Hand-over note after the visit to the survey operator

They fly power lines, pipelines and quarries with their own crews and mechanics, and they pay for every repair. They want an electric lift-and-cruise drone: a winged aircraft that rises and lands on lift rotors, then flies its route on the wing. We should plan for 120 a year. It is a middle-priced product, and cheap spares matter as much as the purchase price.

What they need:
- Take-off mass of 35 kg at most. Their flying permit ends there.
- Span of no more than 4 m, because they launch from forest tracks. Nothing longer than 2.3 m may go in the van.
- Up to 10 kg of payload. The usual sensor head weighs up to 6 kg, is up to 120 mm square and 120 mm tall, and looks straight down through an 80 mm lens. It bolts on with four M4 on a 100 mm square and needs 12 V and a trigger line. Some jobs add a self-powered 4 kg instrument, 150 x 80 x 100 mm. Short hops are enough for those.
- Cruise at 80 km/h or more, for half an hour with the 6 kg head, plus four minutes of hovering in each flight.
- The pilot must be able to stop every motor even if the flight computer hangs.
- Two people rig it in 20 minutes.
- Propellers, motors, control servos and landing legs must come off with hand tools.
- It lands on mown grass and gravel. A passing shower must not end a flight.

Our side is a normal small-aircraft shop: machining, sheet cutting and forming, printing, welding, woodwork, bonding and painting. Outside suppliers do castings, mouldings, extrusions, composites, boards and plating.

---

I start from 35 kg, because the permit fixes it. That is 343 N to hold in hover. In flight I design for 3.8 g, which is 1,305 N. For a bad landing I take half the weight sideways on one foot, 172 N.

**Hover sets the rotors, and the rotors set the plan**

Four 26-inch rotors sweep 1.37 m². The ideal hover power is then 3.5 kW, and at about 56 % overall efficiency the packs give 6.2 kW, or 140 A at 44.4 V. Twenty-inch rotors would need 30 % more. Four minutes at 140 A take 9.3 Ah. Eight smaller motors could survive a failure, but they double the drives to buy and repair. Four cannot hold a hover after losing one, and that stays open. It may hover only over ground kept clear of people, at least as far out as it hovers high. The operator has yet to say whether his sites allow that; if not, it needs the eight.

Each rotor must clear the wing in plan. With the rotor axes 585 mm ahead of and behind the middle of the boom, the rear blade tips pass 22 mm behind the trailing edge, so the booms cannot be much shorter. Each boom leans 5 degrees, top outward.

Each lift motor drives its rotor directly. At 35 kg it needs 2.8 N m against 3.6 rated and 5.6 peak. At 6,000 rpm it gives 147 N, so four give 588 N, 1.7 times the weight. That thrust goes through the lower of two 6901 bearings into a milled aluminium mount, bonded and pinned in a 25 x 1.5 mm square carbon tube. From rotor to saddle edge is 540 mm: 79 N m on 1,042 mm³ is 76 MPa.

For cruise I put one propeller behind the tail. A nose propeller would take the place of the airspeed probe, and with the nose 224 mm above the ground its 305 mm blades would strike it. I estimate 30 N of drag at 25 m/s, so the pusher needs about 1.9 N m (750 W at 70 % efficiency and 5,300 rpm) against 2.5 rated.

**A wing that comes apart**

A 3.5 m span gives about 1.05 m² and a stall near 20 m/s at 35 kg (lift coefficient 1.33). The full 4 m would lower the stall by about 6 %, but the panels would be longer and the root moment higher. A one-piece wing would not go in the van.

Each wing therefore slides onto two carbon joiners that cross the fuselage. The main one is 40 mm outside and 37 inside. Half the lift, 652 N, acts about 680 mm outboard of the beam that holds the joiner: 443 N m on 1,683 mm³ is 263 MPa. Where the joiner ends, a 25 x 1.5 mm spar tube takes over at about 360 MPa (400 N x 550 mm on 614 mm³), ignoring relief from the wing's own weight. I allow 700 MPa in these tubes.

Two lock screws hold each wing. Two M6 bolts, 190 mm apart, go down through the wing into each boom. With only the front rotor pulling, the front joint is pressed together with 580 N and the rear bolt is pulled with 433 N. Hollow posts carry this past the skins, and aluminium cheeks back the boom rib.

A tail carried on the booms would stretch them by half a metre and put its loads and leads through the boom joints. I use a Y tail on the fuselage cone instead. Its lower fin is also the third leg and guards the pusher. Bonded on, it could not be changed with hand tools, so it slides onto a 12 mm carbon post, 8 mm inside, and two M4 screws hold it to an aluminium plug in the post. A side load of 172 N x 310 mm on 136 mm³ is 392 MPa in the post, and presses on its 49 mm seat in the printed yoke with about 12 MPa. If only one end of the foot is pushed, the fin twists with 5.5 N m, which is about 360 N on each screw and 31 MPa in the fin's printed wall. PA12 bears some 45 MPa.

**Shells for 3,000 pieces a year**

Each aircraft has 25 shell pieces, so 120 aircraft need about 14 every working day. Laminated sandwich is lighter and stiffer, but each piece is hours of hand work. I form polycarbonate instead: 1.2 mm for fuselage and booms, 0.8 mm for wings and tail. It is tough and cheap. It cannot carry the bending of wings, booms and tail, so bought carbon tubes do that, and foam poured into the closed panels keeps the skins from wrinkling.

Frames, decks, spars and most ribs are laser-cut plywood that locates itself by tabs and half laps. Shapes with double curvature or hidden pockets, such as tips, legs, fin and hatch sills, are printed in PA12, which needs no tooling. Motor mounts, saddles and leg spigots are milled from 6061, and posts and lock pins are turned. Horns and payload plate are routed from phenolic laminate.

**Packs, payload and balance**

Two 20 Ah packs stand in the nose, with the payload under the wing. The payload plate hangs from the wing deck with its underside at z 265. That leaves about 136 mm to the belly hatch, which has a 100 mm opening.

I estimate 26.5 kg with both packs and no payload. Adding 6 kg gives 32.5 kg. With 10 kg the rear pack stays out: 6 kg goes on the plate and the 4 kg instrument goes under the rear pack's strap, so the balance hardly moves. That place must never fly empty, so a switch under it blocks arming until at least 10 N press on it. It does not weigh the load: that there are 4 kg remains for the crew to check. Nor does it feel the front place. With only a rear pack aboard, the balance point would lie near y 750, far behind its limit of 670. The front pack needs a switch too, which isn't in the model yet; until then the crew must also check that this pack is in. I set the loading rule for an empty aircraft of 21 kg, which lands at 35 kg either way.

**Current and control**

Every motor has its own 80 A fuse and 10 AWG pair. A lift motor draws 35 A in hover and 78 A at full thrust. The autopilot holds the total to 330 A. Leads run inside the structure, through ducts that keep the foam off them. Connectors at wing roots, booms and tail mate as the parts slide home.

The main switch is held by a latch on the power board. The receiver's own cut output clears it without the autopilot.

An aileron needs about 0.45 N m at 34 m/s (708 Pa x 0.70 m x 0.055² m² x 0.3). Its servo gives 1.2 rated and 3 peak, through a 1:1 linkage with 24 mm arms. The surfaces turn on 4 mm carbon rods in nylon bushes.

**Building and mending it**

The plywood skeleton is bonded first, with its boards and radios in place. It goes into the port half, then the starboard half closes over it. Each wing is a lattice of ribs and spars, closed by two skins and then filled with foam. Booms are completed separately, and propellers and hatches go on last.

In the field, a front leg comes off with one screw and the fin with two. A lift motor is unscrewed from below, once its cooling plate is off, and lifts out upward. Each servo comes out on its bay cover.

**Check against the brief**

- Take-off mass 35 kg: to be tested. The estimate gives 32.5 kg, but with cables, glue and paint the empty aircraft may come to 21 kg instead of the 18.6 kg the estimate implies, which would use all the margin.
- Span 4 m: met, 3.5 m.
- Longest piece 2.3 m: met. The fuselage is 2.07 m from probe tip to propeller stud.
- Payload 10 kg: to be tested, with one pack only, as 21 kg empty, 4 kg of pack and 10 kg leave no margin. Its mounting and supply: met, with four M4 on a 100 mm square, 12 V at 8 A and a trigger line. Its size: met. The 120 mm tall head has about 126 mm at its corners, and the instrument fits a pack's place of 173 x 92 x 118 mm. At 60 mm behind the middle of the plate, the supply socket would be half covered by a head that is a full 120 mm long. It sits at 80 mm (60, half its 12 mm, and 14 for a finger beside the plug), and the plate reaches further aft to hold it.
- Cruise at 80 km/h: to be tested. I plan for 90, only a quarter above the stall.
- Half an hour with 6 kg: to be tested. After hover and a fifth in reserve, 22.7 Ah at about 35 A gives 39 minutes.
- Four minutes of hover: to be tested. It takes a quarter of two packs, or nearly half of one.
- Independent stop: met, as long as the pilot's radio link holds.
- Rigging in 20 minutes: to be tested. Wings, tail and booms need 12 screws.
- Hand-tool repairs: met for propellers, motors, servos and all three legs. The rear leg is the fin, which slides off its post once its two screws are out.
- Mown grass and gravel: to be tested. The pusher's tip passes 45 mm above flat ground. The balance point is some 170 mm behind the middle of the front feet and 300 mm up, so in a landing with forward drift the aircraft tips only if they drag with more than 0.57 of its weight. With the feet 80 mm further aft it would be 0.3, less than the half weight I take for a bad landing. The fin bears 46 N at rest. Feet that catch in a rut can still tip the aircraft. We must ask the operator how rutted his forest tracks are; the legs may have to stand further forward.
- A shower: to be tested. The top hatches have foam seals, but the motors are open, so their coils and bearings get wet, and rain can run past them to the controllers. We must order coated coils, sealed bearings and potted controllers.
- Price, of the aircraft and of its spares: not costed. Both must be before release.

The thinnest margin is balance. I estimate y 667 with both packs and no payload, against a rear limit of 670. The further 2.4 kg of cables, glue and paint break it if they lie behind y 703 on average. That has to be worked out, and the packs moved forward if so. Every aircraft must also be balanced before its first flight.

design.py (build123d, millimetres) builds the pieces and their assembly, and ends with product, the parts list, where each made piece names the folder of its shop programs. Its other words: bodies: what moves as one, the first standing still; joins: how the copies of a body hold; joints: a tree, each at 0 in the pose drawn; loops: pins that close a linkage; cables: drawn only; order: each copy with the way it comes from, and how far; show: about six seconds of the product at work; carries: the load of its use; yearly: how many are made in a year; spec: the ratings, loads, sizes and flows of such a product; drives: what moves each axis; tools: tool points with their payload; balances: it walks, flies, swims or balances. Part 1 of 5:

FILE: design.py
"""Lift-and-cruise drone. x to port, y aft from the nose, z up from the floor."""

import math
from bisect import bisect
from functools import cache

from build123d import *


BOND = 0.15  # glue line
FIT = 0.1  # play of a sliding tube or pin
PRESS = 0.01  # of a bearing in its seat
PRINT_PLAY = 0.25  # round a pin in a printed bore
SEAM = 0.5  # gap round a hatch

HULL = [  # y, half width, top, bottom, fullness
    (0, 0, 224, 224, 2.0), (50, 78, 285, 171, 2.2), (220, 134, 360, 137, 2.3), (500, 153, 413, 127, 2.3),
    (850, 146, 423, 139, 2.3), (1250, 102, 405, 204, 2.3), (1600, 61, 396, 272, 2.2), (1900, 35, 388, 315, 2.0)]
HULL_WALL = 1.2
NOSE_Y, TAIL_Y = 0.5, 1865
NOSE_Z, THRUST_Z = HULL[0][2], 350
HATCHES = {  # y and z of the front corner, length, slope, side (1 on top), latch from the front corner and from the centre line
    "front": (115, 298, 354, 11, 1, 332, 60), "rear": (975, 362, 280, 0, 1, 255, 44),
    "belly": (550, 158, 300, 2.5, -1, 278, 44)}
HATCH_R = 22
FAIRING_R, FAIRING_DRAFT = (30, 80, 22), 2  # fillet of the wing root: leading edge, above, below
FAIRING_EDGE = 2.3  # added to each face of its trailing edge so that the sheet draws in

# Wing and tail panels, each in its own frame: X along the trailing edge, Y aft from it, Z off the chord plane
SKIN = 0.8
EDGE = 0.85  # half the thickness of a trailing edge
FLAP, FLAP_R = 55, 7  # control surfaces: hinge to trailing edge, nose radius
COVE = FLAP + 6.5  # where the skins end ahead of a control surface; the panel may bend 4 before they touch
WEDGE_LENGTH = 66  # the flat faces ahead of a trailing edge
WING = dict(root=(176, 365, 55), tip=(1618, 260, 31), camber=0.025, flap=(902, 1604))  # X, chord, thickness
TAIL = dict(root=(67, 261, 31), tip=(500, 179, 22), camber=0, flap=(130, 486))
PANELS = {"wing": WING, "tail": TAIL}
WING_AT, INCIDENCE = (0, 878, 344), 2
TAIL_AT, DIHEDRAL, SWEEP = (0, 1776, 338), 32.5, 10
DROOP = 15
THROW = {"wing": 20, "tail": 25}
TIPS = {  # X, Z, roll, leading edge, trailing edge, thickness
    "wing": [(1618, 0, 0, -260, 0, 31), (1647, 2, 9, -258, 0, 30), (1675, 10, 25, -247, 0, 26), (1699, 26, 41, -222, -1, 21),
             (1718, 47, 52, -184, -2, 15), (1733, 69, 56, -138, -4, 10), (1743, 86, 57, -91, -6, 7), (1749, 97, 57, -44, -9, 4)],
    "tail": [(500, 0, 0, -179, 0, 22), (520, 0, 0, -173, 0, 21), (540, 0, 0, -160, 0, 19), (560, 0, 0, -138, 0, 16),
             (577, 0, 0, -108, 0, 12), (589, 0, 0, -74, 0, 8), (597, 0, 0, -36, -1, 4)]}
PAD = (60, 9, 4)  # rubber feet
FIN = [(325, 1493, 1782, 29), (PAD[2] + BOND, 1738, 1830, 12)]  # z, leading edge, trailing edge, thickness

# Booms, in their own frame: Y along the tube from the middle of the rotor square
BOOM_AT, CANT = (582, 645, 311), 5
ARM = 585  # middle to each rotor
BOOM_WALL = 1.2
BOOM_W, BOOM_H, BOOM_R, BOOM_DRAFT = 43, 40, 11, 3
POD_D, POD_TOP, POD_BOTTOM = 118, 22, 26
POD_R = (11, 15)  # edges above and below
FLARE = (500, 570, 24)  # the arm widens into a pod: from, to, by
HUMP = (-185, -100, 27, 225, 300, 14)
LEG = [(-20.2, -250, -115, 22), (-307.7, -186, -106, 12)]  # Z, leading edge, trailing edge, thickness
ROTOR_Z = 49
ROTORS = [("front port", 1, -1, -1, 40), ("front starboard", -1, -1, 1, -26),  # side, end, sense (1 anticlockwise), parked at
          ("rear port", 1, 1, 1, -39), ("rear starboard", -1, 1, -1, 27)]
BLADES = {  # radius, chord, thickness; pitch
    "lift": ([(12, 25, 7), (35, 31, 6.5), (85, 63, 6), (130, 64, 5), (230, 47, 3), (300, 32, 2), (330, 17, 1.2)], 216),
    "pusher": ([(10, 22, 12), (35, 26, 10), (90, 44, 7), (135, 49, 6), (220, 37, 4), (278, 25, 2.5), (305, 13, 1.2)], 305)}
PUSHER_Y, PUSHER_PARKED = 1945, 46

PLY, RIB, TAB, SLOT_PLAY = 4, 3, 24, 0.2
FRAMES = [  # y; windows as width, height, z
    (90, [(130, 90, 240)]), (500, [(240, 76, 234), (146, 84, 348)]), (900, [(200, 94, 223), (140, 90, 350)]),
    (1290, [(90, 26, 260), (80, 16, 303), (110, 46, 364)]), (1520, [(60, 18, 301), (80, 42, 362)])]
PHASE_RUN, TAIL_RUN, NOTCH = (8, 335), (26, 322), 5  # x and z at which pusher and tail leads lie in notches of the last two frames
KEEL_X, KEEL_TAB, KEEL_BELLY = 12, (169, 10), (240, 140)  # under the battery floor; tabs: z, height; y and z of its full depth
DECKS = {"floor": (0, 178, 30), "wing": (1, 284, 60), "rear": (2, 284, 25)}  # the frame ahead, z, x of its tabs
BEAM_X, BEAM_TAB_Z, BEAM_FEET = 88, 322, (545, 855)
LONGERON_D, LONGERONS = 8, [((118, 340), (56, 345)), ((62, 170), (28, 278))]  # x and z at the third and fifth frames
PACK, PACK_Y = (173, 92, 118), (198, 291)  # two packs, one behind the other
STRAP_W, STRAP_T = 20, 1.5
WEIGHT_SWITCH, WEIGHT_PIN, WEIGHT_AT = (12, 20, 16), 5, (0, 316)  # under the rear pack's place, between the keels: body, diameter of the plunger, x and y
BOARD_PLUGS = {"pack": (36, 18, 26, 14), "feed": (24, 12, 20, 11)}  # on the power board: width, height, length of each half, engagement
PLUG_LATCH, PLUG_CATCH = (6, 1.2, 1, 0.6), 6  # a plug's latch: width, thickness, stand-off, barb; where it catches under the socket's face
BLADE_UNITS = {"switch": (76, 16, 20), "shunt": (69, 18, 8)}  # on the power board
PAYLOAD_Y, PAYLOAD_BOLTS, DECK_WINDOW = 645, (146, 130), (128, 220, 695)  # the plate hangs at the balance point; the window over it: width, length, y
PAYLOAD_DROP, PAYLOAD_HOLES, PAYLOAD_SOCKET_Y, PAYLOAD_PLUG_D = 15, 100, 80, 12
APERTURE = 100  # in the belly hatch, for a lens or a gimbal's neck
POWER_BOARD, POWER_BOARD_Y = (206, 90, 2.4), 402  # behind the packs, within the front hatch's opening
POWER_SCREWS = [(0, -39), (-97, -39), (97, -39), (-97, 12), (97, 12), (-20, 39), (20, 39)]
SIGNAL_BOARD, SIGNAL_BOARD_Y = (96, 50, 1.6), 1016
BOARD_LIFT, BOARD_MARGIN = 10, 5
PACK_PORTS = [(33, -33, -1), (-33, -33, 1)]  # x, y, the side of the plus pole; a finger's room lies all round each
FEED_PORTS = {name: (40 * k, 36, 1) for name, k in (("front port", 1), ("front starboard", -1), ("rear port", 2), ("rear starboard", -2), ("pusher", 0))}  # one for each motor, its latch facing aft
REGULATOR_PORTS = [(-84, -37), (-84, -26), (84, -26), (84, -37)]
POWER_PORTS = {"sense": (-88, -4), "button": (86, -4), "cut": (87.25, 5), "switch": (0, 4), "shunt": (0, -14), "weight": (0, 18)}  # the last one on the underside
TAILS, PLUGGED = {"pack": (18, (10, 4)), "feed": (11, (5, 3))}, 9  # pitch and slot of a socket's two tails; height of a small plug on a board
BLADE_PITCH, BLADE_SLOT = 10, (36, 1.5)  # the two blades of the main switch, and of the shunt
SIGNAL_PORTS = {"autopilot": (0, -18), "starboard wing": (-29, 4), "starboard tail": (-12, 4), "pusher": (0, 4), "port tail": (12, 4), "port wing": (29, 4), "7.4 V": (0, 17)}
TRAY, TRAY_Y, DAMPERS, DAMPER_H, DAMPER_WAIST = (72, 100, 3), 1100, (58, 86), 16, (5, 6)  # under the rear hatch; the waist: diameter, length
AUTOPILOT, DAMPER_THREAD = (45, 94, 30), 4.5
BOXES = {  # bought electronics on two ears: width, length, height, places
    "regulator": (24, 40, 12, [(x, 1184) for x in (-54, -18, 18, 54)]), "radio": (32, 52, 14, [(57, TRAY_Y)]), "receiver": (20, 34, 9, [(-57, TRAY_Y)]),
    "airspeed": (22, 26, 12, [(0, 123)])}
EAR = (5, 2)  # hole beyond the case, thickness
SILL, LATCH_BOSS = (10, 2.4), (11, 8)  # lap each side of a seam, thickness; diameter, height
SEALED, SEAL = ("front", "rear"), (2.5, 8, 0.85, 1.5)  # foam tape under the top hatches: from and to inside the seam, depth of its groove, thickness
STRIP, BOOM_STRIP_W = (20, 0.5), 12  # laps behind the seams of fuselage and booms
STRIPS = {"Back": (1, 470, 960), "Upper cone": (1, 1270, 1592), "Upper tail": (1, 1654, 1844), "Chin": (-1, 96, 535), "Belly": (-1, 866, 1114), "Lower cone": (-1, 1258, 1592)}  # above or below, from, to
SINK, SINK_AT, SINK_SCREWS, SINK_FRAME = (61, 110, 3), (1186, 196, 11), (34, 96), (72, 120, 6)  # the pusher controller's, in the belly: y, z, slope
SINK_WINDOW, SINK_LAP = (124, 7, 11), (8, 2)  # the cut for its frame, seen from the side: length, height over the sink, radius; lap and thickness
FIN_PITCH, FIN_GAP, FINS = 8.5, 6.8, {"lift": 6, "pusher": 12}  # cooling fins and their heights
TONGUE_SCREWS = (20, 36)  # from a hatch's front edge
GRIP, GRIP_Y, GRIP_SCREWS = (3, 22, 5), 38, (16, 58)  # the blade by which a top hatch is lifted, and its two screws: their pitch; both from the rear edge
GRIP_PAD, PRY_SLOT = (24, 42, 6), (24, 2)  # under the hatch; the slot in its rear seam
BLOCK_X, TAIL_JOINER_X = 153, -20  # where root blocks and tail joiners begin
PRINT_WALL, TIP_WALL = 1.2, 1
YOKE_Y, FIN_POST = (1596, 1650), ((0, 1610, 322), (0, 1710, 130))
CUP_D, CUP_H, CUP_WALL, CUP_FLOOR, CUP_BORE, CUP_SCREW_Y = 62, 14, 4.5, 4, 16, TAIL_Y - 8
SEAM_RELIEF = 0.6  # flats on the tail ring, for the glue bead of the fuselage's seam
PUCK_Y, PUCK_D, PUCK_Z, PUCK_H, PUCK_SCREWS, PUCK_WIRE = 856, 60, 428, 17, 36, (15, -13)
PITOT_D, PITOT_OUT, PITOT_IN = 6, 104, 30
BUSH_D, BUSH_L, BUSH_CONE = 10, 15, (13, 8, 4)
BUTTON_AT, AERIAL_AT = (673, 240), (1180, 255)  # y and z on the port side
SMA = (6.35, 0.706)  # the aerial's thread, 1/4-36 UNS
WHIP = (42, 76, 33)  # stand-off, length, angle down
VENTS, VENT = [(y, 288) for y in (1322, 1336, 1350)], (6, 40)  # on the starboard side

# Inside the panels
JOINERS = {"main": (-238, 7.8, 40, 1.5), "rear": (-141, 7.5, 20, 1), "tail": (-175, 0, 12, 2)}  # Y, Z, diameter, wall
SLEEVE_WALL, SLEEVE_RIB = 1, {"main": 4, "rear": 2, "tail": 3}  # and the rib at which each sleeve ends
JOINER_PLAY, JOINER_END = {"main": 0.15, "rear": 0.4, "tail": FIT}, 1.5  # the main joiner locates a wing and the rear one follows; a foam buffer takes up the room at each end
SPAR_TUBES = {"wing": (-196, 7, 25, 1.5), "tail": (-130, 0, 10, 1)}  # Y, Z, diameter, wall
SPAR_RIBS = {"wing": (1, 10), "tail": (2, 4)}  # the first and last rib that each passes through
SPARS = {"front": (0.19, 3), "rear": (0.65, 3)}  # part of the chord, thickness
TUBE, TUBE_WALL, TUBE_END = 25, 1.5, ARM - 50  # the square tube in each boom
BOLT_X = BOOM_AT[0] + TUBE / 2 * math.sin(math.radians(CANT))
BOOM_BOLTS = {"front": (620, 55), "rear": (810, 30)}  # y, length
BOOM_WASHER = (20, 6.4, 2)  # under each bolt's head, over post and rib: diameter, bore, thickness
ROOT_RIB, BOOM_RIB, SERVO_BAY, TIP_SPIGOT = 6, 22, 67, 10
CHEEK, INNER_CHEEK, OUTER_CHEEK = 4, 8, 3  # aluminium ribs that pass the wing's bending from spar tube to sleeve, and back the boom's posts
CUTTERS = {BOOM_RIB: 6, INNER_CHEEK: 3}  # the two thickest ribs are routed, which rounds their slots
BRACKET, BRACKET_RIB = (41, 8, 2), 9  # an aileron's middle hinge: reach, height, thickness; the rib that carries it
RIBS = {  # inboard face and thickness
    "wing": [(WING["root"][0], ROOT_RIB), (310, CHEEK), (440, RIB), (BOLT_X - BOOM_RIB / 2 - INNER_CHEEK, INNER_CHEEK), (BOLT_X - BOOM_RIB / 2, BOOM_RIB), (BOLT_X + BOOM_RIB / 2, OUTER_CHEEK),
             (740, RIB), (WING["flap"][0] - RIB, RIB), (WING["flap"][0] + SERVO_BAY, RIB), (sum(WING["flap"]) / 2 + BRACKET[2] / 2, RIB), (1395, RIB), (WING["flap"][1], RIB)],
    "tail": [(TAIL["root"][0], ROOT_RIB), (TAIL["flap"][0] - RIB, RIB), (TAIL["flap"][0] + SERVO_BAY, RIB), (340, RIB), (TAIL["flap"][1], RIB)]}
DUCTS = {"Root": (-213, -155, -6, 22), "Middle": (-182, -154, -6, 22), "Boom": (-182, -124, -6, 20)}  # keep the foam from a boom's leads, one in each of the first three bays: Y from, to, Z from, to
DUCT_WALL, DUCT_R, CONDUIT = 1, 8, (10, 0.5)  # the conduit takes the aileron servo's lead on from the boom: diameter, wall
POUR_D, POUR_Y, VENT_D, VENT_AT = 8, {"wing": -168, "tail": -95}, 4, (0.1, -30, 10)  # in the lower skins; vents: part of the chord, Y at the trailing edge, from the spars in the outer wing
NOSE_TAPE = (9, 0.3)  # laps the seam of a leading edge from inside: reach along the chord, thickness
RIB_END, EDGE_STRIP_END = -22, -9  # between these Y a wedge laps the seam of a trailing edge
LOCKS = {"wing": (-268, -111), "tail": (-235, -124)}  # Y of the lock pins
LOCK_D, LOCK_REACH, LOCK_SCREW, LOCK_DEPTH, LOCK_SEAT = 10, 22, 15, 13, 8.6  # diameter, length, screw from the joint, under the skin, to the screw's head
LOCK_HEAD, LOCK_FLAT, LOCK_SLEEVE = (14, 2), 3.5, (7, 5)  # the flat clocks a pin in its rib; the screw clamps it to a steel sleeve
PLUG = (36, 16, 24, 12)  # at wing root and boom: width, height, length of each half, engagement
PLUG_AT, CABLE_Y, CABLE_SLOT = (-184, 8), -168, (16, 22)
SOCKET_L, PLUG_L, PLUG_NOSE = 12, 13, 6  # of the small round connectors
PLUG_EAR = (5.5, 6)  # hole beyond the body, a socket's behind its face
PLUG_FLANGE, PLUG_FLOAT = 3, 0.6  # a plug floats on bushes in its flange
TAIL_PLUG_D, TAIL_PLUG_Y, SERVO_PLUG_D = 9, -98, 6
POST_D, POST_FLANGE, POST_FOOT, POST_PILOT = 16, 20, (28, 5), (13, PLUG[3])  # the foot stands on the saddle, over its pilot, which enters with the connector's nose
PILOT_RELIEF, BOLT_INSERT, BOOM_LEAD_Z = 1.2, (8, 12), 352  # one pilot is shorter along the boom; the feeds leave a boom's socket sideways at this height
SADDLE_BOSS, SADDLE_Z, BOLT_TIP = 40, 330, 328
PLUG_WINDOW, SADDLE_WINDOW = (19, 40, 3.5), (22, 40, 5)  # through saddle and tube for the plug; to lighten the saddle
PIN_D, PINS = 4, {"saddle": (-105, -60, 60, 105), "leg": (-22, 22), "mount": 75}  # dowels across the tube, from each fitting's origin
HINGE_D, END_PLATE, END_PLAY, TORQUE_TUBE = 4, 2, 1, (12, 1)
HINGE_BUSH, BUSH_PLAY, HINGE_GAP = (10, 12), 0.2, 4  # bushes in the torque tubes, and through the end plates; the gap at a middle hinge
COVE_WEB = FLAP + FLAP_R + 1.5
SERVO_Y = {"wing": -154, "tail": -135}
SERVO, SERVO_HOLES, SERVO_SHAFT = (37, 40, 20), (48, 10), 10  # standard servo
SERVO_TOP, SERVO_LUG, SERVO_LEAD = 20, 27.5, 46  # from the control surface's inner end
COVER, COVER_SCREWS, SERVO_FRAME = (58, 78, 2.5), (44, 68), 86
HORN, BALL_W, LINK_X = 24, 8, END_PLAY + END_PLATE
LUG, ARM_HUB, LINK_SHANK, CORE_Y = 2.5, 6.5, (4.2, 17), (FLAP_R, 46)

# Motors and pods
MOTORS = {  # diameter, top of the stator, teeth, magnets, bolt circle, bearing bore, outside and width
    "lift": (92, 28, 36, 42, 40, (12, 24, 6)), "pusher": (70, 52, 24, 22, 44, (10, 19, 5))}
HUBS = {"lift": (36, 10), "pusher": (30, 18)}  # propeller hubs: diameter, thickness
ROTOR_BOLTS, PILOT_D = 23, 10
LEAD_HOLE, CHEEK_WINDOW, EDGING = 8, (24, 13, 5), 0.8  # for a servo lead; for a boom's leads; rubber that lines such holes in aluminium
GROMMET = (5.5, 10, 1)  # bore, flange, its thickness
FLANGE, STACK_Z, PHASE_CIRCLE, PHASE_D, WASHER_T = 6, 10, 38, 8, 1.5
SHOULDER = 1.2  # height of what bears on a motor bearing's ring
SPACER_COLLAR, SPACER_LEAD_IN = (2, 0.3), 0.5  # of the spacer between a motor's bearings: the collar's width and its gap to the hub; chamfer of the bore
SPIGOT = TUBE - 2 * (TUBE_WALL + FIT)  # of a motor mount, square
MOUNT_Z, MOUNT, MOUNT_BORE, MOUNT_SPIGOT = SPIGOT / 2 - 6, (64, 54, 6), 18, 45
MOUNT_NECK, MOUNT_STEP, MOUNT_STOP, MOUNT_CHANNEL = 46, 40, 2.5, (15, 54, 7)  # end of the taper and of the seat, height of the shoulder; the leads' way: width, deep from, to
POD_POSTS, POD_POST_H = (6 * FIN_PITCH, 28), 23
COOLING_D, COOLING_T, CONTROLLERS, CONTROLLER_HOLES = 82, 2, {"lift": (34, 64, 18), "pusher": (42, 78, 22)}, [(0, -22), (0, 22)]
LEG_BLADE, LEG_BLADE_Y, LEG_SCREW_Z = (10, 36, 60), -198, -45  # thickness, width, reach under the tube's axis
PACKER, PACKERS = (18, 100, 6), [(-400, 1), (400, 1), (-400, -1), (60, -1), (400, -1)]  # between tube and shells: Y, above or below
LEG_CHEEK = (2.5, 20)  # of leg spigot and saddle, each side of the tube: thickness, height
LEG_FLANGE, LEG_SCREW_SEAT = (TUBE + 2 * (BOND + LEG_CHEEK[0]), 70, 3), 8
FIN_COLLAR = (32, 80)  # solid from wall to wall where the post enters the fin: diameter, reach from the post's top
FIN_SEAT, FIN_SCREW_REACH, FIN_BOSS, FIN_PLUG_L = 9, (176, 200), 16, 48  # the fin's screws: x of their heads' seats, reach from the post's top, solid round each; length of the plug they enter
LEG_WALL, LEG_WEBS, FIN_WEBS = 1.8, (0.25, 0.78), (0.25, 0.41, 0.58, 0.75)  # webs as parts of the chord
LEG_ROD_D, LEG_ROD = 10, ((0, -171, -21), (0, -162, -285))
SOCKET_SCREW, BUTTON_SCREW, TAPPING_SCREW = {3: (5.5, 3), 4: (7, 4)}, {3: (5.7, 1.65), 4: (7.6, 2.2), 6: (10.5, 3.3)}, {2.2: (4.2, 1.8), 2.9: (5.5, 2.4)}  # heads
CLEAR, PILOT = {2.2: 2.5, 2.9: 3.2, 3: 3.4, 4: 4.5, 6: 6.6}, {2.2: 1.8, 2.9: 2.3}  # holes for screws
ANCHORS, INSERTS = {3: (9, 5.5, 3), 4: (14, 7, 6)}, {3: (4, 5), 4: (5, 6)}  # anchor nuts: flange, barrel, height; inserts: diameter, length
PITCH = {3: 0.5, 4: 0.7, 6: 1, 8: 1, 10: 1.5, 12: 1}


# ---------------------------------------------------------------- curves and lofts

def spline(xs, ys):
    """The natural cubic spline through the points, as a function."""
    h = [b - a for a, b in zip(xs, xs[1:])]
    gain, bend = [0] * len(xs), [0] * len(xs)
    for i in range(1, len(h)):
        pivot = 2 * (h[i - 1] + h[i]) - h[i - 1] * gain[i - 1]
        gain[i] = h[i] / pivot
        bend[i] = (6 * ((ys[i + 1] - ys[i]) / h[i] - (ys[i] - ys[i - 1]) / h[i - 1]) - h[i - 1] * bend[i - 1]) / pivot
    for i in range(len(h) - 1, 0, -1):
        bend[i] -= gain[i] * bend[i + 1]

    def value(x):
        i = min(max(bisect(xs, x) - 1, 0), len(h) - 1)
        b = (x - xs[i]) / h[i]
        a = 1 - b
        return a * ys[i] + b * ys[i + 1] + ((a**3 - a) * bend[i] + (b**3 - b) * bend[i + 1]) * h[i] ** 2 / 6

    return value


def hermite(x, a, b):
    """The cubic from a to b, each (x, value, slope)."""
    h = b[0] - a[0]
    t = (x - a[0]) / h
    return (1 - t) ** 2 * ((1 + 2 * t) * a[1] + t * h * a[2]) + t * t * ((3 - 2 * t) * b[1] + (t - 1) * h * b[2])


def ease(x, a, b):
    """Rises smoothly from 0 at a to 1 at b."""
    t = min(max((x - a) / (b - a), 0), 1)
    return t * t * (3 - 2 * t)


def steps(a, b, count):
    return [a + (b - a) * k / count for k in range(count + 1)]


def ring(points):
    return Wire([Edge.make_spline(points, periodic=True, parameters=list(range(len(points) + 1)))])


def blunt(points):
    """An aerofoil's outline: one curve round the nose and a straight trailing edge."""
    return Wire([Edge.make_spline(points, parameters=list(range(len(points)))), Edge.make_line(points[-1], points[0])])


def closed(walls, first, last):
    """The solid within a row of lofted walls and two flat ends."""
    return Solid(Shell([Face(first), *(face for wall in walls for face in wall.faces()), Face(last)]))


def block(x0, x1, y0, y1, z0, z1):
    return Solid.make_box(x1 - x0, y1 - y0, z1 - z0, Plane((x0, y0, z0)))


def rod(d, a, b):
    """A cylinder from point a to point b."""
    way = Vector(b) - Vector(a)
    return Solid.make_cylinder(d / 2, way.length, Plane(a, z_dir=way))


def point(place, *xyz):
    return (place * Pos(*xyz)).position


def toward(place, *xyz):
    return point(place, *xyz) - place.position


def corners(width, length):
    return [(i * width / 2, j * length / 2) for j in (-1, 1) for i in (-1, 1)]


def circle_of(d, count=4, start=45):
    return [(d / 2 * math.cos(math.radians(a)), d / 2 * math.sin(math.radians(a))) for a in steps(start, start + 360, count)[:-1]]


def handed(shape, side):
    """A port piece as it is, or its starboard twin."""
    return shape if side > 0 else mirror(shape, Plane.YZ, mode=Mode.PRIVATE)


# ---------------------------------------------------------------- fuselage form

HULL_LINES = [spline([math.sqrt(r[0]) for r in HULL], [r[k] for r in HULL]) for k in range(1, 5)]


def hull_size(y):
    """Half width, height of the middle, half height and fullness at station y."""
    half, top, bottom, n = (line(math.sqrt(max(y, 0.01))) for line in HULL_LINES)
    return half, (top + bottom) / 2, (top - bottom) / 2, n


def hull_field(x, y, z):
    """1 on the skin, less inside."""
    half, mid, high, n = hull_size(y)
    return (abs(x / half) ** n + abs((z - mid) / high) ** n) ** (1 / n)


def hull_normal(p):
    return Vector(*(hull_field(*(p + e)) - hull_field(*(p - e)) for e in (Vector(0.01, 0, 0), Vector(0, 0.01, 0), Vector(0, 0, 0.01)))).normalized()


def hull_point(y, angle, depth=0):
    """The point at station y that lies depth under the skin; angle runs from the port side over the top."""
    at, c, s = y, math.cos(math.radians(angle)), math.sin(math.radians(angle))
    for _ in range(4 if depth else 1):
        half, mid, high, n = hull_size(at)
        r = (abs(c) ** n + abs(s) ** n) ** (-1 / n)
        p = Vector(half * r * c, at, mid + high * r * s)
        p -= hull_normal(p) * depth
        at += y - p.Y
    return Vector(p.X, y, p.Z)


def hull_hit(inside, way):
    """Where a ray from a point in the fuselage leaves its skin."""
    inside, way, near, far = Vector(inside), Vector(way).normalized(), 0, 400
    for _ in range(30):
        mid = (near + far) / 2
        near, far = (mid, far) if hull_field(*(inside + way * mid)) < 1 else (near, mid)
    return inside + way * near


def on_hull(inside, way):
    """A place on the skin, Z pointing out of it and Y aft."""
    p = hull_hit(inside, way)
    return Location(Plane(p, x_dir=Vector(0, 1, 0).cross(hull_normal(p)), z_dir=hull_normal(p)))


@cache
def hull(depth=0, y0=None, y1=TAIL_Y + 20):
    """The fuselage as a solid, depth under its skin."""
    a, b = math.sqrt(y0 - depth if y0 else NOSE_Y), math.sqrt(y1 - depth)
    return Solid.make_loft([ring([hull_point(s * s + depth, t, depth) for t in steps(180, 540, 32)[:-1]]) for s in steps(a, b, max(round((b - a) / 1.2), 6))])


def hatch_place(name):
    """A hatch's frame: Y along its side edge from the front corner, Z out of the fuselage."""
    y, z, _, slope, side, *_ = HATCHES[name]
    return Pos(0, y, z) * Rot(X=slope) * Rot(Y=90 - 90 * side)


@cache
def hatch_window(name, grown=0):
    """All that lies within a hatch's seam, seen from the side."""
    length = HATCHES[name][2]
    side = Face(Wire.make_rect(length + 2 * grown, 200 + 2 * grown, Plane((-200, length / 2, 100), x_dir=(0, 1, 0), z_dir=(1, 0, 0))))
    return Solid.extrude(side.fillet_2d(HATCH_R + grown, side.vertices()), (400, 0, 0))


def sink_window(grown=0):
    """All that lies within the seam of the heat sink's frame, seen from the side, in the sink's frame."""
    length, top, r = SINK_WINDOW
    side = Face(Wire.make_rect(length + 2 * grown, 60 + 2 * grown, Plane((-200, 0, top - 30), x_dir=(0, 1, 0), z_dir=(1, 0, 0))))
    return Solid.extrude(side.fillet_2d(r + grown, side.vertices()), (400, 0, 0))


# ---------------------------------------------------------------- aerofoils

WEDGE = (FLAP_R - EDGE) / FLAP
WING_PLACE = Pos(WING_AT) * Rot(X=-INCIDENCE)
CURVED, STRAIGHT = 19, 4  # points of each face on the curved part and on the wedge
NOSE = CURVED + STRAIGHT


def panel_place(name, side):
    return WING_PLACE if name == "wing" else Pos(TAIL_AT) * Rot(Y=-side * DIHEDRAL) * Rot(Z=side * SWEEP)


def panel_size(name, x):
    """Chord and thickness at X."""
    root, tip = PANELS[name]["root"], PANELS[name]["tip"]
    return [a + (b - a) * (x - root[0]) / (tip[0] - root[0]) for a, b in zip(root[1:], tip[1:])]


def tail_slope(name):
    """The slope of the mean line over the control surface."""
    return 2.4 * PANELS[name]["camber"]


def stations(chord):
    """Distances from the leading edge, close at the nose."""
    return [(chord - WEDGE_LENGTH) * (1 - math.cos(t)) / 1.5 for t in steps(0, 2 * math.pi / 3, CURVED)] + steps(chord - WEDGE_LENGTH, chord, STRAIGHT)[1:]


def foil_point(chord, thick, camber, d, face):
    """Y and Z of the upper (1) or lower (-1) face: a NACA nose that runs into the control surface's wedge."""
    u, wedge, slope = d / chord, chord - WEDGE_LENGTH, 2.4 * camber
    if d >= wedge:
        return d - chord, slope * (chord - d) + face * (EDGE + WEDGE * (chord - d))
    half = 5 * thick * (0.2969 * u**0.5 - 0.126 * u - 0.3516 * u**2 + 0.2843 * u**3 - 0.1015 * u**4) if u < 0.3 else hermite(d, (0.3 * chord, thick / 2, 0), (wedge, EDGE + WEDGE * WEDGE_LENGTH, -WEDGE))
    mean = camber * chord * (5 * u - 6.25 * u * u) if u < 0.4 else hermite(d, (0.4 * chord, camber * chord, 0), (wedge, slope * WEDGE_LENGTH, -slope))
    return d - chord, mean + face * half


def inset(outline, depth):
    """An aerofoil's points (Y, Z), moved in by depth."""
    out = []
    for k, (y, z) in enumerate(outline):
        a, b = outline[max(k - 1, 0)], outline[min(k + 1, len(outline) - 1)]
        dy, dz = (0, -1) if k == NOSE else (b[0] - a[0], b[1] - a[1])
        out.append((y - depth * dz / math.hypot(dy, dz), z + depth * dy / math.hypot(dy, dz)))
    return out


@cache
def foil(name, x, depth=0):
    """A panel's section at X, depth under its skin: from the trailing edge over the top and back underneath."""
    camber, ends = PANELS[name]["camber"], []
    for at, chord, thick in (PANELS[name]["root"], PANELS[name]["tip"]):
        outline = [foil_point(chord, thick, camber, d, 1) for d in stations(chord)[::-1]] + [foil_point(chord, thick, camber, d, -1) for d in stations(chord)[1:]]
        ends.append((at, inset(outline, depth)))
    t = (x - ends[0][0]) / (ends[1][0] - ends[0][0])
    outline = [(a[0] + (b[0] - a[0]) * t, a[1] + (b[1] - a[1]) * t) for a, b in zip(ends[0][1], ends[1][1])]
    return thinned(outline)


def thinned(outline, least=0.05):
    """Ends an inset aerofoil where its faces come within least of each other."""
    top, bottom = (spline(*zip(*run[1:])) for run in (outline[NOSE::-1], outline[NOSE:]))
    first, last = outline[NOSE - 4][0], outline[0][0]
    while top(last) - bottom(last) < least:
        last -= 0.5
    if last == outline[0][0]:
        return outline
    squeeze = lambda y: first + (y - first) * (last - first) / (outline[0][0] - first)
    return [(y, z) if abs(k - NOSE) <= 4 else (squeeze(y), (top if k < NOSE else bottom)(squeeze(y))) for k, (y, z) in enumerate(outline)]


def foil_z(name, x, y, face, depth=0):
    """Height of the upper (1) or lower (-1) face, or of the middle (0)."""
    if not face:
        return (foil_z(name, x, y, 1) + foil_z(name, x, y, -1)) / 2
    return spline(*zip(*foil(name, x, depth)[NOSE::-face][1:]))(y)


def panel_wire(points):
    """A curved nose and a straight wedge."""
    nose = points[STRAIGHT:-STRAIGHT]
    return Wire([Edge.make_spline(nose, parameters=list(range(len(nose)))), *Wire.make_polygon([nose[-1], points[-1], points[0], nose[0]], close=False).edges()])


@cache
def panel(name, depth=0, past=10, bays=1):
    """A wing or tail panel as a solid, depth under its skin, running past both ends; lofted through a section at each end of so many bays."""
    root, tip = ([Vector(x, y, z) for y, z in foil(name, x, depth)] for x in (PANELS[name]["root"][0] - past, PANELS[name]["tip"][0] + past))
    return Solid.make_loft([panel_wire([a + (b - a) * t for a, b in zip(root, tip)]) for t in steps(0, 1, bays)], ruled=bays == 1)


def scaled_foil(name, x, front, back, thick, depth=0):
    """The panel's section at X stretched between two edges, to another thickness."""
    chord, full = panel_size(name, x)
    outline = [(back + y * (back - front) / chord, z * thick / full + (1 - thick / full) * 0.5 * (1 + y / chord) * (1 if k <= NOSE else -1)) for k, (y, z) in enumerate(foil(name, x))]
    return thinned(inset(outline, depth), 1 if depth else 0)


def tip_body(name, depth=0):
    rows = TIPS[name]
    return Solid.make_loft([blunt([point(Pos(x, 0, z) * Rot(Y=-roll), 0, *p) for p in scaled_foil(name, rows[0][0], front + 2 * depth, *size, depth)]) for x, z, roll, front, *size in rows])


def strut(rows, depth=0, z0=None, z1=None):
    """A leg or fin between two heights."""
    (za, *a), (zb, *b) = rows
    cuts = [(z, [p + (q - p) * (z - za) / (zb - za) for p, q in zip(a, b)]) for z in (za if z0 is None else z0, zb if z1 is None else z1)]
    return Solid.make_loft([blunt([(x, y, z) for y, x in scaled_foil("tail", TAIL["root"][0], *size, depth)]) for z, size in cuts], ruled=True)


def strut_webs(rows, parts, short):
    """They keep a strut's walls from buckling, and end short of its foot to let the powder out."""
    (top, *a, _), (foot, *b, _) = rows
    with BuildPart() as webs:
        with BuildSketch(Plane.YZ):
            for part in parts:
                high, low = (Vector(front + part * (back - front), z) for z, (front, back) in ((top, a), (foot, b)))
                way = (high - low).normalized()
                SlotCenterPoint((high + low + way * (short + 5)) / 2, high + way * 5, PRINT_WALL)
        extrude(amount=30, both=True)
    return webs.part


def root_section():
    """The wing's root section on the fuselage side, thickened toward its trailing edge."""
    return [(y, z + FAIRING_EDGE * (1 + y / WING["root"][1]) ** 8 * (1 if k <= NOSE else -1)) for k, (y, z) in enumerate(foil("wing", WING["root"][0]))]


@cache
def fairing(depth=0):
    """The port wing root, blended into the fuselage by a rolling ball."""
    seam = WING["root"][0]
    outline, lines, draft = root_section(), [], math.tan(math.radians(FAIRING_DRAFT))
    for k, (p, q) in enumerate(zip(outline, inset(outline, -1))):
        at = point(WING_PLACE, 0, *p)
        out = point(WING_PLACE, 0, *q) - at
        radius = FAIRING_R[0] + (FAIRING_R[1 if k < NOSE else 2] - FAIRING_R[0]) * ease(abs(k - NOSE), 0, 10)
        radius *= 1 - 0.45 * ease(abs(k - NOSE), 12, NOSE)
        wall = (Vector(1, 0, 0) - out * draft).normalized()
        out = (out + Vector(draft, 0, 0)).normalized()
        start, near, far = at + Vector(seam, 0, 0), 0, seam - 20
        for _ in range(20):
            back = (near + far) / 2
            ball = start - wall * back + out * radius
            touch = ball
            for _ in range(6):
                normal = hull_normal(touch)
                turn = math.atan2(normal.dot(wall), normal.dot(out))
                touch = ball - (out * math.cos(turn) + wall * math.sin(turn)) * radius
            near, far = (back, far) if hull_field(*touch) > 0.993 else (near, back)
        arc = [ball - (out * math.cos(t) + wall * math.sin(t)) * (radius + depth) for t in steps(0, turn, 5)]
        lip = start - out * depth
        lines.append([lip + wall * ((seam + 6 - lip.X) / wall.X), *arc, Vector(30, arc[-1].Y, arc[-1].Z - 10)])
    sweep = lambda x: 0.15 * (seam - x) + 0.004 * min(seam - x, 60) ** 2
    for k in (0, -1):  # the blunt trailing edge sweeps aft toward the fuselage
        lines[k] = [p + Vector(0, sweep(p.X) - depth * math.hypot(1, sweep(p.X - 0.5) - sweep(p.X + 0.5)), 0) for p in lines[k]]
    rings = [blunt(points) for points in zip(*lines)]
    return closed([Shell.make_loft(rings[:2], ruled=True), Shell.make_loft(rings[1:-1]), Shell.make_loft(rings[-2:], ruled=True)], rings[0], rings[-1])


# ---------------------------------------------------------------- boom form

def boom_place(side):
    return Pos(side * BOOM_AT[0], *BOOM_AT[1:]) * Rot(Y=side * CANT)


def arm_size(y, face):
    """Half width and height of a boom's upper (1) or lower (-1) half at Y."""
    hump = HUMP[2] * ease(y, *HUMP[:2]) - (HUMP[2] - HUMP[5]) * ease(y, HUMP[1], HUMP[3]) - HUMP[5] * ease(y, *HUMP[3:5])
    flare = FLARE[2] * max((abs(y) - FLARE[0]) / (FLARE[1] - FLARE[0]), 0) ** 2
    return BOOM_W / 2 + flare, BOOM_H / 2 + hump * (face > 0)


def arm_section(y, face, depth):
    lean, r = math.radians(BOOM_DRAFT), BOOM_R - depth
    sizes = zip(arm_size(y, face), arm_size(y - 0.01, face), arm_size(y + 0.01, face))
    half, high = (size - depth * math.hypot(1, 50 * (b - a)) for size, a, b in sizes)
    centre = (half - (high - r) * math.tan(lean) - r / math.cos(lean), high - r)
    side = [(half + 2 * math.tan(lean), -2), *((centre[0] + r * math.cos(t), centre[1] + r * math.sin(t)) for t in steps(lean, math.pi / 2, 2))]
    p = [Vector(x, y, face * z) for x, z in side + [(-x, z) for x, z in side[::-1]]]
    return Wire([Edge.make_line(*p[:2]), Edge.make_three_point_arc(*p[1:4]), Edge.make_line(*p[3:5]), Edge.make_three_point_arc(*p[4:7]), Edge.make_line(*p[6:]), Edge.make_line(p[7], p[0])])


@cache
def boom_half(face, depth=0):
    """Arm and pods above (1) or below (-1) the parting, as a solid that reaches 2 past it, or 3 at the pods."""
    lean = math.radians(BOOM_DRAFT)
    breaks = sorted([-FLARE[1], -FLARE[0], *FLARE[:2], *((*HUMP[:2], *HUMP[3:5]) if face > 0 else ())])
    runs = [[arm_section(y, face, depth) for y in steps(a, b, 1 if arm_size(a, face) == arm_size(b, face) else 4)] for a, b in zip(breaks, breaks[1:])]
    arm = closed([Shell.make_loft(run, ruled=len(run) == 2) for run in runs], runs[0][0], runs[-1][-1])
    high, r = (POD_TOP if face > 0 else POD_BOTTOM) - depth, POD_R[face < 0] - depth
    edge = [(0, -3), (POD_D / 2 - depth + 3 * math.tan(lean), -3), (POD_D / 2 - depth - high * math.tan(lean), high), (0, high)]
    profile = Face(Wire.make_polygon([(0, y, face * z) for y, z in edge]))
    profile = profile.fillet_2d(r, [v for v in profile.vertices() if v.Y > 1 and face * v.Z > 1])
    pod = Solid.revolve(profile, 360, Axis.Z)
    return arm.fuse(Pos(Y=-ARM) * Rot(Z=180) * pod, Pos(Y=ARM) * pod)


@cache
def wing_seat(clear):
    """The wing over the port boom, grown by clear, in the boom's frame."""
    x = BOOM_AT[0] - BOOM_W / 2
    outline = [(y, z) for y, z in inset(foil("wing", x), -clear)[NOSE - 2 :]]
    edge = Edge.make_spline([(x - 20, *p) for p in outline], parameters=list(range(len(outline))))
    a, b = edge @ 0, edge @ 1
    back = [b, b + Vector(0, 90, 4), b + Vector(0, 90, 60), a + Vector(0, 0, 50), a]
    seat = Solid.extrude(Face(Wire([edge, *(Edge.make_line(p, q) for p, q in zip(back, back[1:]))])), (BOOM_W + 40, 0, 0))
    return boom_place(1).inverse() * WING_PLACE * seat


@cache
def blade(name, sense):
    """One blade along +X that pulls toward +Z when it turns in that sense about Z."""
    rows, pitch = BLADES[name]
    chords, thicks = (spline([r[0] for r in rows], [r[k] for r in rows]) for k in (1, 2))
    sections = []
    for r in steps(rows[0][0], rows[-1][0], 24):
        chord, thick, shaped = chords(r), thicks(r), ease(r, 14, 70)
        twist = math.atan(pitch / (2 * math.pi * math.hypot(r, 60))) * shaped
        points = []
        for t in steps(-1, 1, 12):
            u = t * t
            ahead = chord * (0.5 - 0.15 * shaped - u)
            up = t * (1.3 * thick * (1 - u) + 0.25) + 0.16 * shaped * chord * u * (1 - u)
            points.append((r, sense * (ahead * math.cos(twist) - up * math.sin(twist)), ahead * math.sin(twist) + up * math.cos(twist)))
        sections.append(blunt(points))
    return Solid.make_loft(sections)


# ---------------------------------------------------------------- where things lie

SIDES = (1, -1)  # port, starboard
SURFACES = [(name, side) for name in PANELS for side in SIDES]
FLIP = Rot(X=180)
LINER = HULL_WALL + BOND  # what is bonded into the fuselage lies this far under its outside
CORE = SKIN + BOND  # and into a panel
FLOOR_TOP, DECK_TOP = DECKS["floor"][1] + PLY, DECKS["rear"][1] + PLY


def at(name, side, x, y=0, z=0):
    return panel_place(name, side) * Pos(side * x, y, z)


def outboard(name, side, x, y=0, z=0):
    """A place in a panel whose Z points along the span."""
    return at(name, side, x, y, z) * Rot(Y=90 * side)


def rib_place(name, side, k):
    x, thick = RIBS[name][k]
    return at(name, side, x + thick * (side < 0)) * Location(Plane.YZ)


def at_boom(name, k):
    """Whether a rib is the boom rib or one of its cheeks."""
    return name == "wing" and abs(RIBS[name][k][0] + RIBS[name][k][1] / 2 - BOLT_X) < BOOM_RIB


def bay_rib(name):
    """The rib inboard of a servo's bay."""
    return [x for x, _ in RIBS[name]].index(PANELS[name]["flap"][0] - RIB)


def foamed_bays(name):
    """From and to in X, for each bay that is poured, as far as the spar tube runs: in a wing all but the servo's, in a tail panel those beyond it."""
    ribs, servo = RIBS[name], bay_rib(name)
    bays = [(sum(ribs[k]), ribs[k + 1][0]) for k in range(SPAR_RIBS[name][1]) if k > servo or (name == "wing" and k < servo)]
    return [(a, b) for a, b in bays if b - a > RIB]


def spar_y(which, x):
    return (SPARS[which][0] - 1) * panel_size("wing", x)[0]


def spar_sweep(which):
    return math.atan(spar_y(which, 1) - spar_y(which, 0))


def spar_place(which, side):
    return at("wing", side, 0, spar_y(which, 0)) * Rot(Z=90 - side * (90 - math.degrees(spar_sweep(which)))) * Rot(X=90) * Pos(Z=-SPARS[which][1] / 2)


def cove_place(name, side):
    return at(name, side, 0, -COVE_WEB - RIB * (side < 0)) * Rot(Z=90 - 90 * side) * Rot(X=90)


def lock_at(name, y):
    """Y and Z of a lock pin."""
    return y, foil_z(name, PANELS[name]["root"][0], y, 1) - LOCK_DEPTH


def lock_screw_place(name, side, y):
    return at(name, side, PANELS[name]["root"][0] - LOCK_SCREW, *lock_at(name, y)) * Pos(Z=LOCK_SEAT)


def wire_at(name, x):
    """Y and Z of the servo lead."""
    y = spar_y("rear", x) - 12 if name == "wing" else TAIL_PLUG_Y
    return y, foil_z(name, x, y, 0) + 2


def hinge_at(name):
    return -FLAP, FLAP * tail_slope(name)


def flap_angle(name):
    return -math.degrees(math.atan(tail_slope(name))) - DROOP * (name == "wing")


def flap_length(name):
    """Of a control surface's skins."""
    inner, outer = PANELS[name]["flap"]
    return outer - inner - 2 * (END_PLAY + END_PLATE + BOND)


def flap_place(name, side, x=None):
    """On the hinge line, x from the surface's inner end or else in its middle, Y toward its trailing edge."""
    inner, outer = PANELS[name]["flap"]
    return at(name, side, (inner + outer) / 2 if x is None else inner + x, *hinge_at(name)) * Rot(X=flap_angle(name))


def bay_size(name):
    """Height and tilt of the underside of a servo frame, which rests on the lower skin."""
    x, y = PANELS[name]["flap"][0] + SERVO_BAY, SERVO_Y[name]
    front, back = (foil_z(name, x, y + end * SERVO_FRAME / 2, -1, CORE) for end in (-1, 1))
    return (front + back) / 2, math.atan((back - front) / SERVO_FRAME)


def bay_place(name, side):
    z, tilt = bay_size(name)
    return at(name, side, PANELS[name]["flap"][0], SERVO_Y[name], z) * Rot(X=math.degrees(tilt))


def servo_place(name, side):
    """On the servo's shaft, X along the span."""
    return bay_place(name, side) * Pos(0, SERVO_SHAFT, SERVO[2] / 2 + FIT) * Rot(Y=90 - 90 * side)


def arm_place(name, side):
    """On the servo's shaft, its arm along -Z and parallel to the horn."""
    shaft = (panel_place(name, side).inverse() * servo_place(name, side)).position
    return panel_place(name, side) * Pos(shaft) * Rot(X=flap_angle(name)) * Rot(Z=90 - 90 * side)


def link_ends(name, side):
    """The middles of the balls at the servo arm and at the horn."""
    x = LINK_X + BALL_W / 2
    return point(arm_place(name, side), x, 0, -HORN), point(flap_place(name, side, x), 0, 0, -HORN)


def link_places(name, side):
    """At each ball, X along the span and Z along the pushrod."""
    a, b = link_ends(name, side)
    return [Location(Plane(p, x_dir=toward(panel_place(name, side), side, 0, 0), z_dir=q - p)) for p, q in ((a, b), (b, a))]


def rod_length(name):
    a, b = link_ends(name, 1)
    return 5 * round(((b - a).length - 18) / 5)


def post_size(which):
    """Heights of a boom post's top and of the shoulder on which the wing rests."""
    y, length = BOOM_BOLTS[which]
    local = y - WING_AT[1]
    return BOLT_TIP + length - BOOM_WASHER[2], max(round(point(WING_PLACE, 0, local, foil_z("wing", BOLT_X, local, -1)).Z + 3), SADDLE_Z + POST_PILOT[1] + 4)


def in_wing(y, z):
    """Y and Z in the wing's frame of a point over the boom."""
    return tuple(point(WING_PLACE.inverse(), BOLT_X, y, z))[1:]


BOOM_PLUG_Y = sum(y for y, _ in BOOM_BOLTS.values()) / 2
BOOM_JOINT_Z = SADDLE_Z + PLUG_FLANGE  # where a boom's plug meets its socket
EAR_Z = PLUG_EAR[1] + EAR[1]
SADDLE_Y = BOOM_PLUG_Y - BOOM_AT[1]
SADDLE_TOP = (boom_place(1) * Pos(Y=SADDLE_Y)).inverse() * Pos(BOLT_X, BOOM_PLUG_Y, SADDLE_Z)  # its level face, from the leaning tube's axis
SINK_PLACE = Pos(0, *SINK_AT[:2]) * Rot(X=SINK_AT[2])  # on the sink's inner face

def pod_place(side, end):
    """On a motor's axis at the tube's level, +Y toward the wing."""
    return boom_place(side) * Pos(Y=end * ARM) * Rot(Z=90 + 90 * end)


def hub_seat(kind):
    """Height of a propeller's seat over its motor's base."""
    return (ROTOR_Z - MOUNT_Z if kind == "lift" else PUSHER_Y - TAIL_Y) - HUBS[kind][1] / 2


PODS = [pod_place(side, end) for _, side, end, *_ in ROTORS]
LIFT_MOTORS = [pod * Pos(Z=MOUNT_Z) for pod in PODS]
LIFT_BELLS = [boom_place(side) * Pos(0, end * ARM, MOUNT_Z) * Rot(Z=parked) for _, side, end, _, parked in ROTORS]
COOLING_Z = MOUNT_Z - MOUNT[2] - POD_POST_H  # top of a cooling plate
PUSHER_MOTOR = Pos(0, TAIL_Y, THRUST_Z) * Rot(X=-90)
PUSHER_BELL = PUSHER_MOTOR * Rot(Z=-PUSHER_PARKED)
CUP_SCREWS = [Pos(0, CUP_SCREW_Y, THRUST_Z) * Rot(Y=a) * Pos(Z=CUP_D / 2 + 3.5) for a in (45, 135, 225, 315)]
BUTTON, AERIAL = (on_hull((0, *yz), (1, 0, 0)) for yz in (BUTTON_AT, AERIAL_AT))


def bearing_heights(kind):
    return 0, MOTORS[kind][1] + 1 - MOTORS[kind][5][2]


def spacer_span(kind):
    """Where a motor's bearing spacer begins over its base, and its length."""
    (lower, upper), width = bearing_heights(kind), MOTORS[kind][5][2]
    return lower + width, upper - lower - width


def on_hatch(name, x, y):
    place = hatch_place(name)
    return on_hull(point(place, x, y, -10), toward(place, 0, 0, 1))


def latches(name):
    return [on_hatch(name, side * HATCHES[name][6], HATCHES[name][5]) for side in SIDES]


def tongue_place(name):
    return on_hatch(name, 0, sum(TONGUE_SCREWS) / 2)


def tongue_screws(name):
    return [tongue_place(name) * Pos(Y=end * (TONGUE_SCREWS[1] - TONGUE_SCREWS[0]) / 2) for end in (-1, 1)]


def grip_screws(name):
    return [on_hatch(name, side * GRIP_SCREWS[0] / 2, HATCHES[name][2] - GRIP_SCREWS[1]) for side in SIDES]


def frame_place(k):
    return Location(Plane.XZ.offset(-FRAMES[k][0] - PLY))


def longeron_ends(k, side):
    (xa, za), (xb, zb) = LONGERONS[k]
    return Vector(side * xa, FRAMES[2][0] - 3, za), Vector(side * xb, FRAMES[4][0] + PLY + 3, zb)


def between(a, b):
    """At a, with Z toward b."""
    return Location(Plane(a, z_dir=Vector(b) - Vector(a)))


def board_holes(board):
    return POWER_SCREWS if board == POWER_BOARD else corners(board[0] - 2 * BOARD_MARGIN, board[1] - 2 * BOARD_MARGIN)


def box_places(name):
    return [Pos(x, y, FLOOR_TOP if name == "airspeed" else DECK_TOP) for x, y in BOXES[name][3]]


def box_screws(name):
    return [place * Pos(0, end * (BOXES[name][1] / 2 + EAR[0]), EAR[1]) for place in box_places(name) for end in (-1, 1)]


def hull_half_width(y, z, depth):
    p = hull_hit((0, y, z), (1, 0, 0))
    return p.X - depth / hull_normal(p).X


def deck_ends(name):
    ahead = DECKS[name][0]
    return FRAMES[ahead][0] + PLY, FRAMES[ahead + 1][0]


def ears(size):
    return [(end * (size[0] / 2 + PLUG_EAR[0]), 0) for end in (-1, 1)]


def sleeve_d(which):
    return JOINERS[which][2] + JOINER_PLAY[which] + 2 * SLEEVE_WALL


def tail_joiner_place(side):
    return outboard("tail", side, TAIL_JOINER_X, JOINERS["tail"][0])


def stator_bore(kind):
    return round(0.62 * MOTORS[kind][0])


SLEEVES = {"wing": ("main", "rear"), "tail": ("tail",)}
LONGERON_ENDS = [longeron_ends(k, side) for k in (0, 1) for side in SIDES]
STOP_Y = (PACK_Y[0] - PACK[1] / 2 - PLY - SEAM, PACK_Y[1] + PACK[1] / 2 + SEAM)
CONDUIT_ENDS = [Vector(x, *wire_at("wing", hole)) for x, hole in ((BOLT_X + BOOM_RIB / 2 + OUTER_CHEEK + BOND, BOLT_X), (WING["flap"][0] - RIB - BOND, WING["flap"][0] - RIB))]
BOSS_DEPTH = HULL_WALL + 0.2
PUCK = Pos(0, PUCK_Y, PUCK_Z)
PUCK_BOLTS = [PUCK * Pos(side * PUCK_SCREWS / 2, 0, -2) * FLIP for side in SIDES]
BOLT_PITCH = BOOM_BOLTS["rear"][0] - BOOM_BOLTS["front"][0]
SPIGOT_Y, SPIGOT_TOP = (CONTROLLERS["lift"][1] / 2 + 2, ARM - TUBE_END + MOUNT_SPIGOT), TUBE / 2 + BOND
LEG_SCREW = Pos(LEG_SCREW_SEAT, LEG_BLADE_Y, LEG_SCREW_Z) * Rot(Y=90)
FIN_SCREWS = [Pos(FIN_SEAT, *tuple(point(between(*FIN_POST), 0, 0, reach))[1:]) * Rot(Y=90) for reach in FIN_SCREW_REACH]
ARM_X = LINK_X + BALL_W
CORE_SECTION = [(y, face * (EDGE + WEDGE * (FLAP - y) - SKIN - FIT)) for y, face in zip(CORE_Y + CORE_Y[::-1], (-1, -1, 1, 1))]


# ---------------------------------------------------------------- formed shells

HALF_GAP = 0.09  # each half stops this short of its parting
END_GAP = 0.2  # and of a field joint


def hull_holes(side):
    """Drilled holes of a fuselage half as for the port side: a place on the skin with Z pointing out, and a diameter."""
    def through(inside, way):
        p = hull_hit(inside, way)
        return between(p, p + Vector(way))

    span = toward(panel_place("tail", 1), 1, 0, 0)
    holes = [(lock_screw_place("wing", 1, y) * Pos(Z=LOCK_DEPTH - LOCK_SEAT), 8) for y in LOCKS["wing"]]
    holes += [(through(at("tail", 1, 0, y).position, span), d) for y, d in ((JOINERS["tail"][0], JOINERS["tail"][2] + 1), (TAIL_PLUG_Y, 8))]
    holes += [(through(FIN_POST[0], Vector(FIN_POST[1]) - Vector(FIN_POST[0])), JOINERS["tail"][2] + 1), (Pos(0, NOSE_Y, NOSE_Z) * Rot(X=90), BUSH_D)]
    holes += [(place * Pos(Z=4), 7) for place in CUP_SCREWS[:2]] + [(through((PUCK_SCREWS / 2, PUCK_Y, THRUST_Z), (0, 0, 1)), 7)]
    if side > 0:
        holes += [(BUTTON, 12.2), (AERIAL, 6.5), (through((PUCK_WIRE[0], PUCK_Y + PUCK_WIRE[1], THRUST_Z), (0, 0, 1)), 8)]
    return holes


def hole_through(place, d, reach=7):
    return rod(d, point(place, 0, 0, -reach), point(place, 0, 0, reach))


@cache
def hull_with_root(depth=0):
    return hull(depth).fuse(fairing(depth))


@cache
def hull_shell():
    with BuildPart() as shell:
        add(hull_with_root())
        add(block(HALF_GAP, WING["root"][0] - END_GAP, -10, TAIL_Y - END_GAP, 0, 600), mode=Mode.INTERSECT)
        add(hull_with_root(HULL_WALL), mode=Mode.SUBTRACT)
        add([hatch_place(name) * hatch_window(name) for name in HATCHES], mode=Mode.SUBTRACT)
        add(SINK_PLACE * sink_window(), mode=Mode.SUBTRACT)
    return shell.part


def make_fuselage_half(side):
    with BuildPart() as half:
        add(hull_shell())
        add([hole_through(*hole) for hole in hull_holes(side)], mode=Mode.SUBTRACT)
        if side < 0:
            with BuildSketch(Plane.YZ), Locations(*VENTS):
                SlotOverall(VENT[1], VENT[0], rotation=90)
            extrude(amount=200, mode=Mode.SUBTRACT)
    return handed(half.part, side)


def hatch_hull(name, depth=0):
    """The length of fuselage at a hatch, in the hatch's frame."""
    y, _, length, *_ = HATCHES[name]
    return hatch_place(name).inverse() * hull(depth, y - 40 - depth, y + length + 40 + depth)


def hatch_holes(name):
    back = hatch_place(name).inverse()
    return [(back * place, 4.5) for place in latches(name)] + [(back * place, CLEAR[2.2]) for place in tongue_screws(name) + grip_screws(name) * (name in SEALED)]


def hatch_openings(name):
    """A top hatch has slots for its grip and in its rear seam; the belly hatch is open under the middle of the payload plate."""
    y, _, length, *_ = HATCHES[name]
    if name in SEALED:
        return [(0, length - GRIP_Y, GRIP[0] + 2 * SEAM, GRIP[1] + 2 * SEAM, 1.5), (0, length, PRY_SLOT[0], 2 * PRY_SLOT[1] + 2 * SEAM, 1.5)]
    return [(0, PAYLOAD_Y - y, APERTURE, APERTURE, APERTURE / 2)]


def make_hatch(name):
    with BuildPart() as hatch:
        add(hatch_hull(name))
        add(hatch_window(name, -SEAM), mode=Mode.INTERSECT)
        add(hatch_hull(name, HULL_WALL), mode=Mode.SUBTRACT)
        add([hole_through(*hole) for hole in hatch_holes(name)], mode=Mode.SUBTRACT)
        add(cut_openings(hatch_openings(name), 80), mode=Mode.SUBTRACT)
    return hatch.part


def foam_holes(name):
    """X, Y and diameter of each bay's pour hole and vents."""
    holes = []
    for x in ((a + b) / 2 for a, b in foamed_bays(name)):
        vents = [(VENT_AT[0] - 1) * panel_size(name, x)[0], *[VENT_AT[1]] * (name == "wing")]
        if x > WING["flap"][0]:
            vents = [spar_y("front", x) + VENT_AT[2], spar_y("rear", x) - VENT_AT[2]]
        holes += [(x, POUR_Y[name], POUR_D), *((x, y, VENT_D) for y in vents)]
    return holes


def skin_openings(name, face):
    """What is routed out of a port panel's upper (1) or lower (-1) skin: X, Y, width, length, corner radius."""
    inner, outer = PANELS[name]["flap"]
    openings = [((inner + outer) / 2, 0, outer - inner, 2 * COVE, 1.5)]
    if face < 0:
        openings.append((inner + SERVO_BAY / 2, SERVO_Y[name], COVER[0] + 1, COVER[1] + 1, 4.5))
        openings += [(x, y, d, d, d / 2) for x, y, d in foam_holes(name)]
    if name == "wing":
        d = BOOM_WASHER[0] + 1 if face > 0 else POST_FLANGE + 1
        openings += [(BOLT_X, in_wing(y, post_size(which)[face < 0])[0], d, d, d / 2) for which, (y, _) in BOOM_BOLTS.items()]
        if face < 0:
            openings.append((BOLT_X, in_wing(BOOM_PLUG_Y, BOOM_JOINT_Z)[0], PLUG[1] + 2, PLUG[0] + 24, 1.5))
    return openings


def cut_openings(openings, reach):
    """Rounded windows through the piece being built, along Z."""
    with BuildSketch() as windows:
        for x, y, width, length, r in openings:
            with Locations((x, y)):
                Circle(r) if width == length == 2 * r else RectangleRounded(width, length, r)
    return extrude(windows.sketch, amount=reach, both=True, mode=Mode.PRIVATE)


@cache
def panel_skin(name, face):
    bays = len(foamed_bays(name)) if face < 0 and name == "wing" else 1
    with BuildPart() as skin:
        add(panel(name, 0, 10, bays))
        add(block(PANELS[name]["root"][0] + END_GAP, PANELS[name]["tip"][0] - END_GAP, -400, 10, *sorted((face * HALF_GAP, face * 50))), mode=Mode.INTERSECT)
        add(panel(name, SKIN, 20, bays), mode=Mode.SUBTRACT)
        add(cut_openings(skin_openings(name, face), 50), mode=Mode.SUBTRACT)
    return skin.part


def make_panel_skin(name, face, side):
    return handed(panel_skin(name, face), side)


def flap_section(depth=0):
    """A control surface's section about its hinge, in X and Y, depth under its skin."""
    r, lean = FLAP_R - depth, math.atan(WEDGE)
    nose = (r * math.sin(lean), r * math.cos(lean))
    half = nose[1] - WEDGE * (FLAP - nose[0])
    return Face(Wire([Edge.make_three_point_arc(nose, (-r, 0), (nose[0], -nose[1])), *Wire.make_polygon([(nose[0], -nose[1]), (FLAP, -half), (FLAP, half), nose], close=False).edges()]))


def flap_openings(name):
    """The notch in an aileron's nose for its middle hinge."""
    return [(0, -FLAP_R, HINGE_GAP, 2 * FLAP_R - 3, 1.5)] * (name == "wing")


@cache
def make_flap_skin(name):
    """Half of an aileron or ruddervator; the other half is the same piece turned over."""
    with BuildPart() as skin:
        with BuildSketch(Plane.YZ):
            add(flap_section())
            add(flap_section(SKIN), mode=Mode.SUBTRACT)
            with Locations((0, HALF_GAP)):
                Rectangle(4 * FLAP, 2 * FLAP_R, align=(Align.CENTER, Align.MIN), mode=Mode.INTERSECT)
        extrude(amount=flap_length(name) / 2, both=True)
        if flap_openings(name):
            add(cut_openings(flap_openings(name), 2 * FLAP_R), mode=Mode.SUBTRACT)
    return skin.part


def boom_openings(face):
    """What is routed out of a port boom's upper (1) or lower (-1) shell: X, Y, width, length, corner radius."""
    d = MOTORS["lift"][0] + 3 if face > 0 else COOLING_D + 2
    pods = [(0, end * ARM, d, d, d / 2) for end in (-1, 1)]
    if face < 0:
        return pods + [(0, LEG_BLADE_Y, LEG_BLADE[0] + 1, LEG_BLADE[1] + 1, 3)]
    d = POST_FOOT[0] + 3
    seat = [(y, d, d, d / 2) for y, _ in BOOM_BOLTS.values()] + [(BOOM_PLUG_Y, PLUG[1] + 2, PLUG[0] + 22, 5)]
    return pods + [(-1.2, y - BOOM_AT[1], *size) for y, *size in seat]


@cache
def boom_body(face, depth=0):
    return boom_half(face, depth).cut(wing_seat(SEAM + depth)) if face > 0 else boom_half(face, depth)
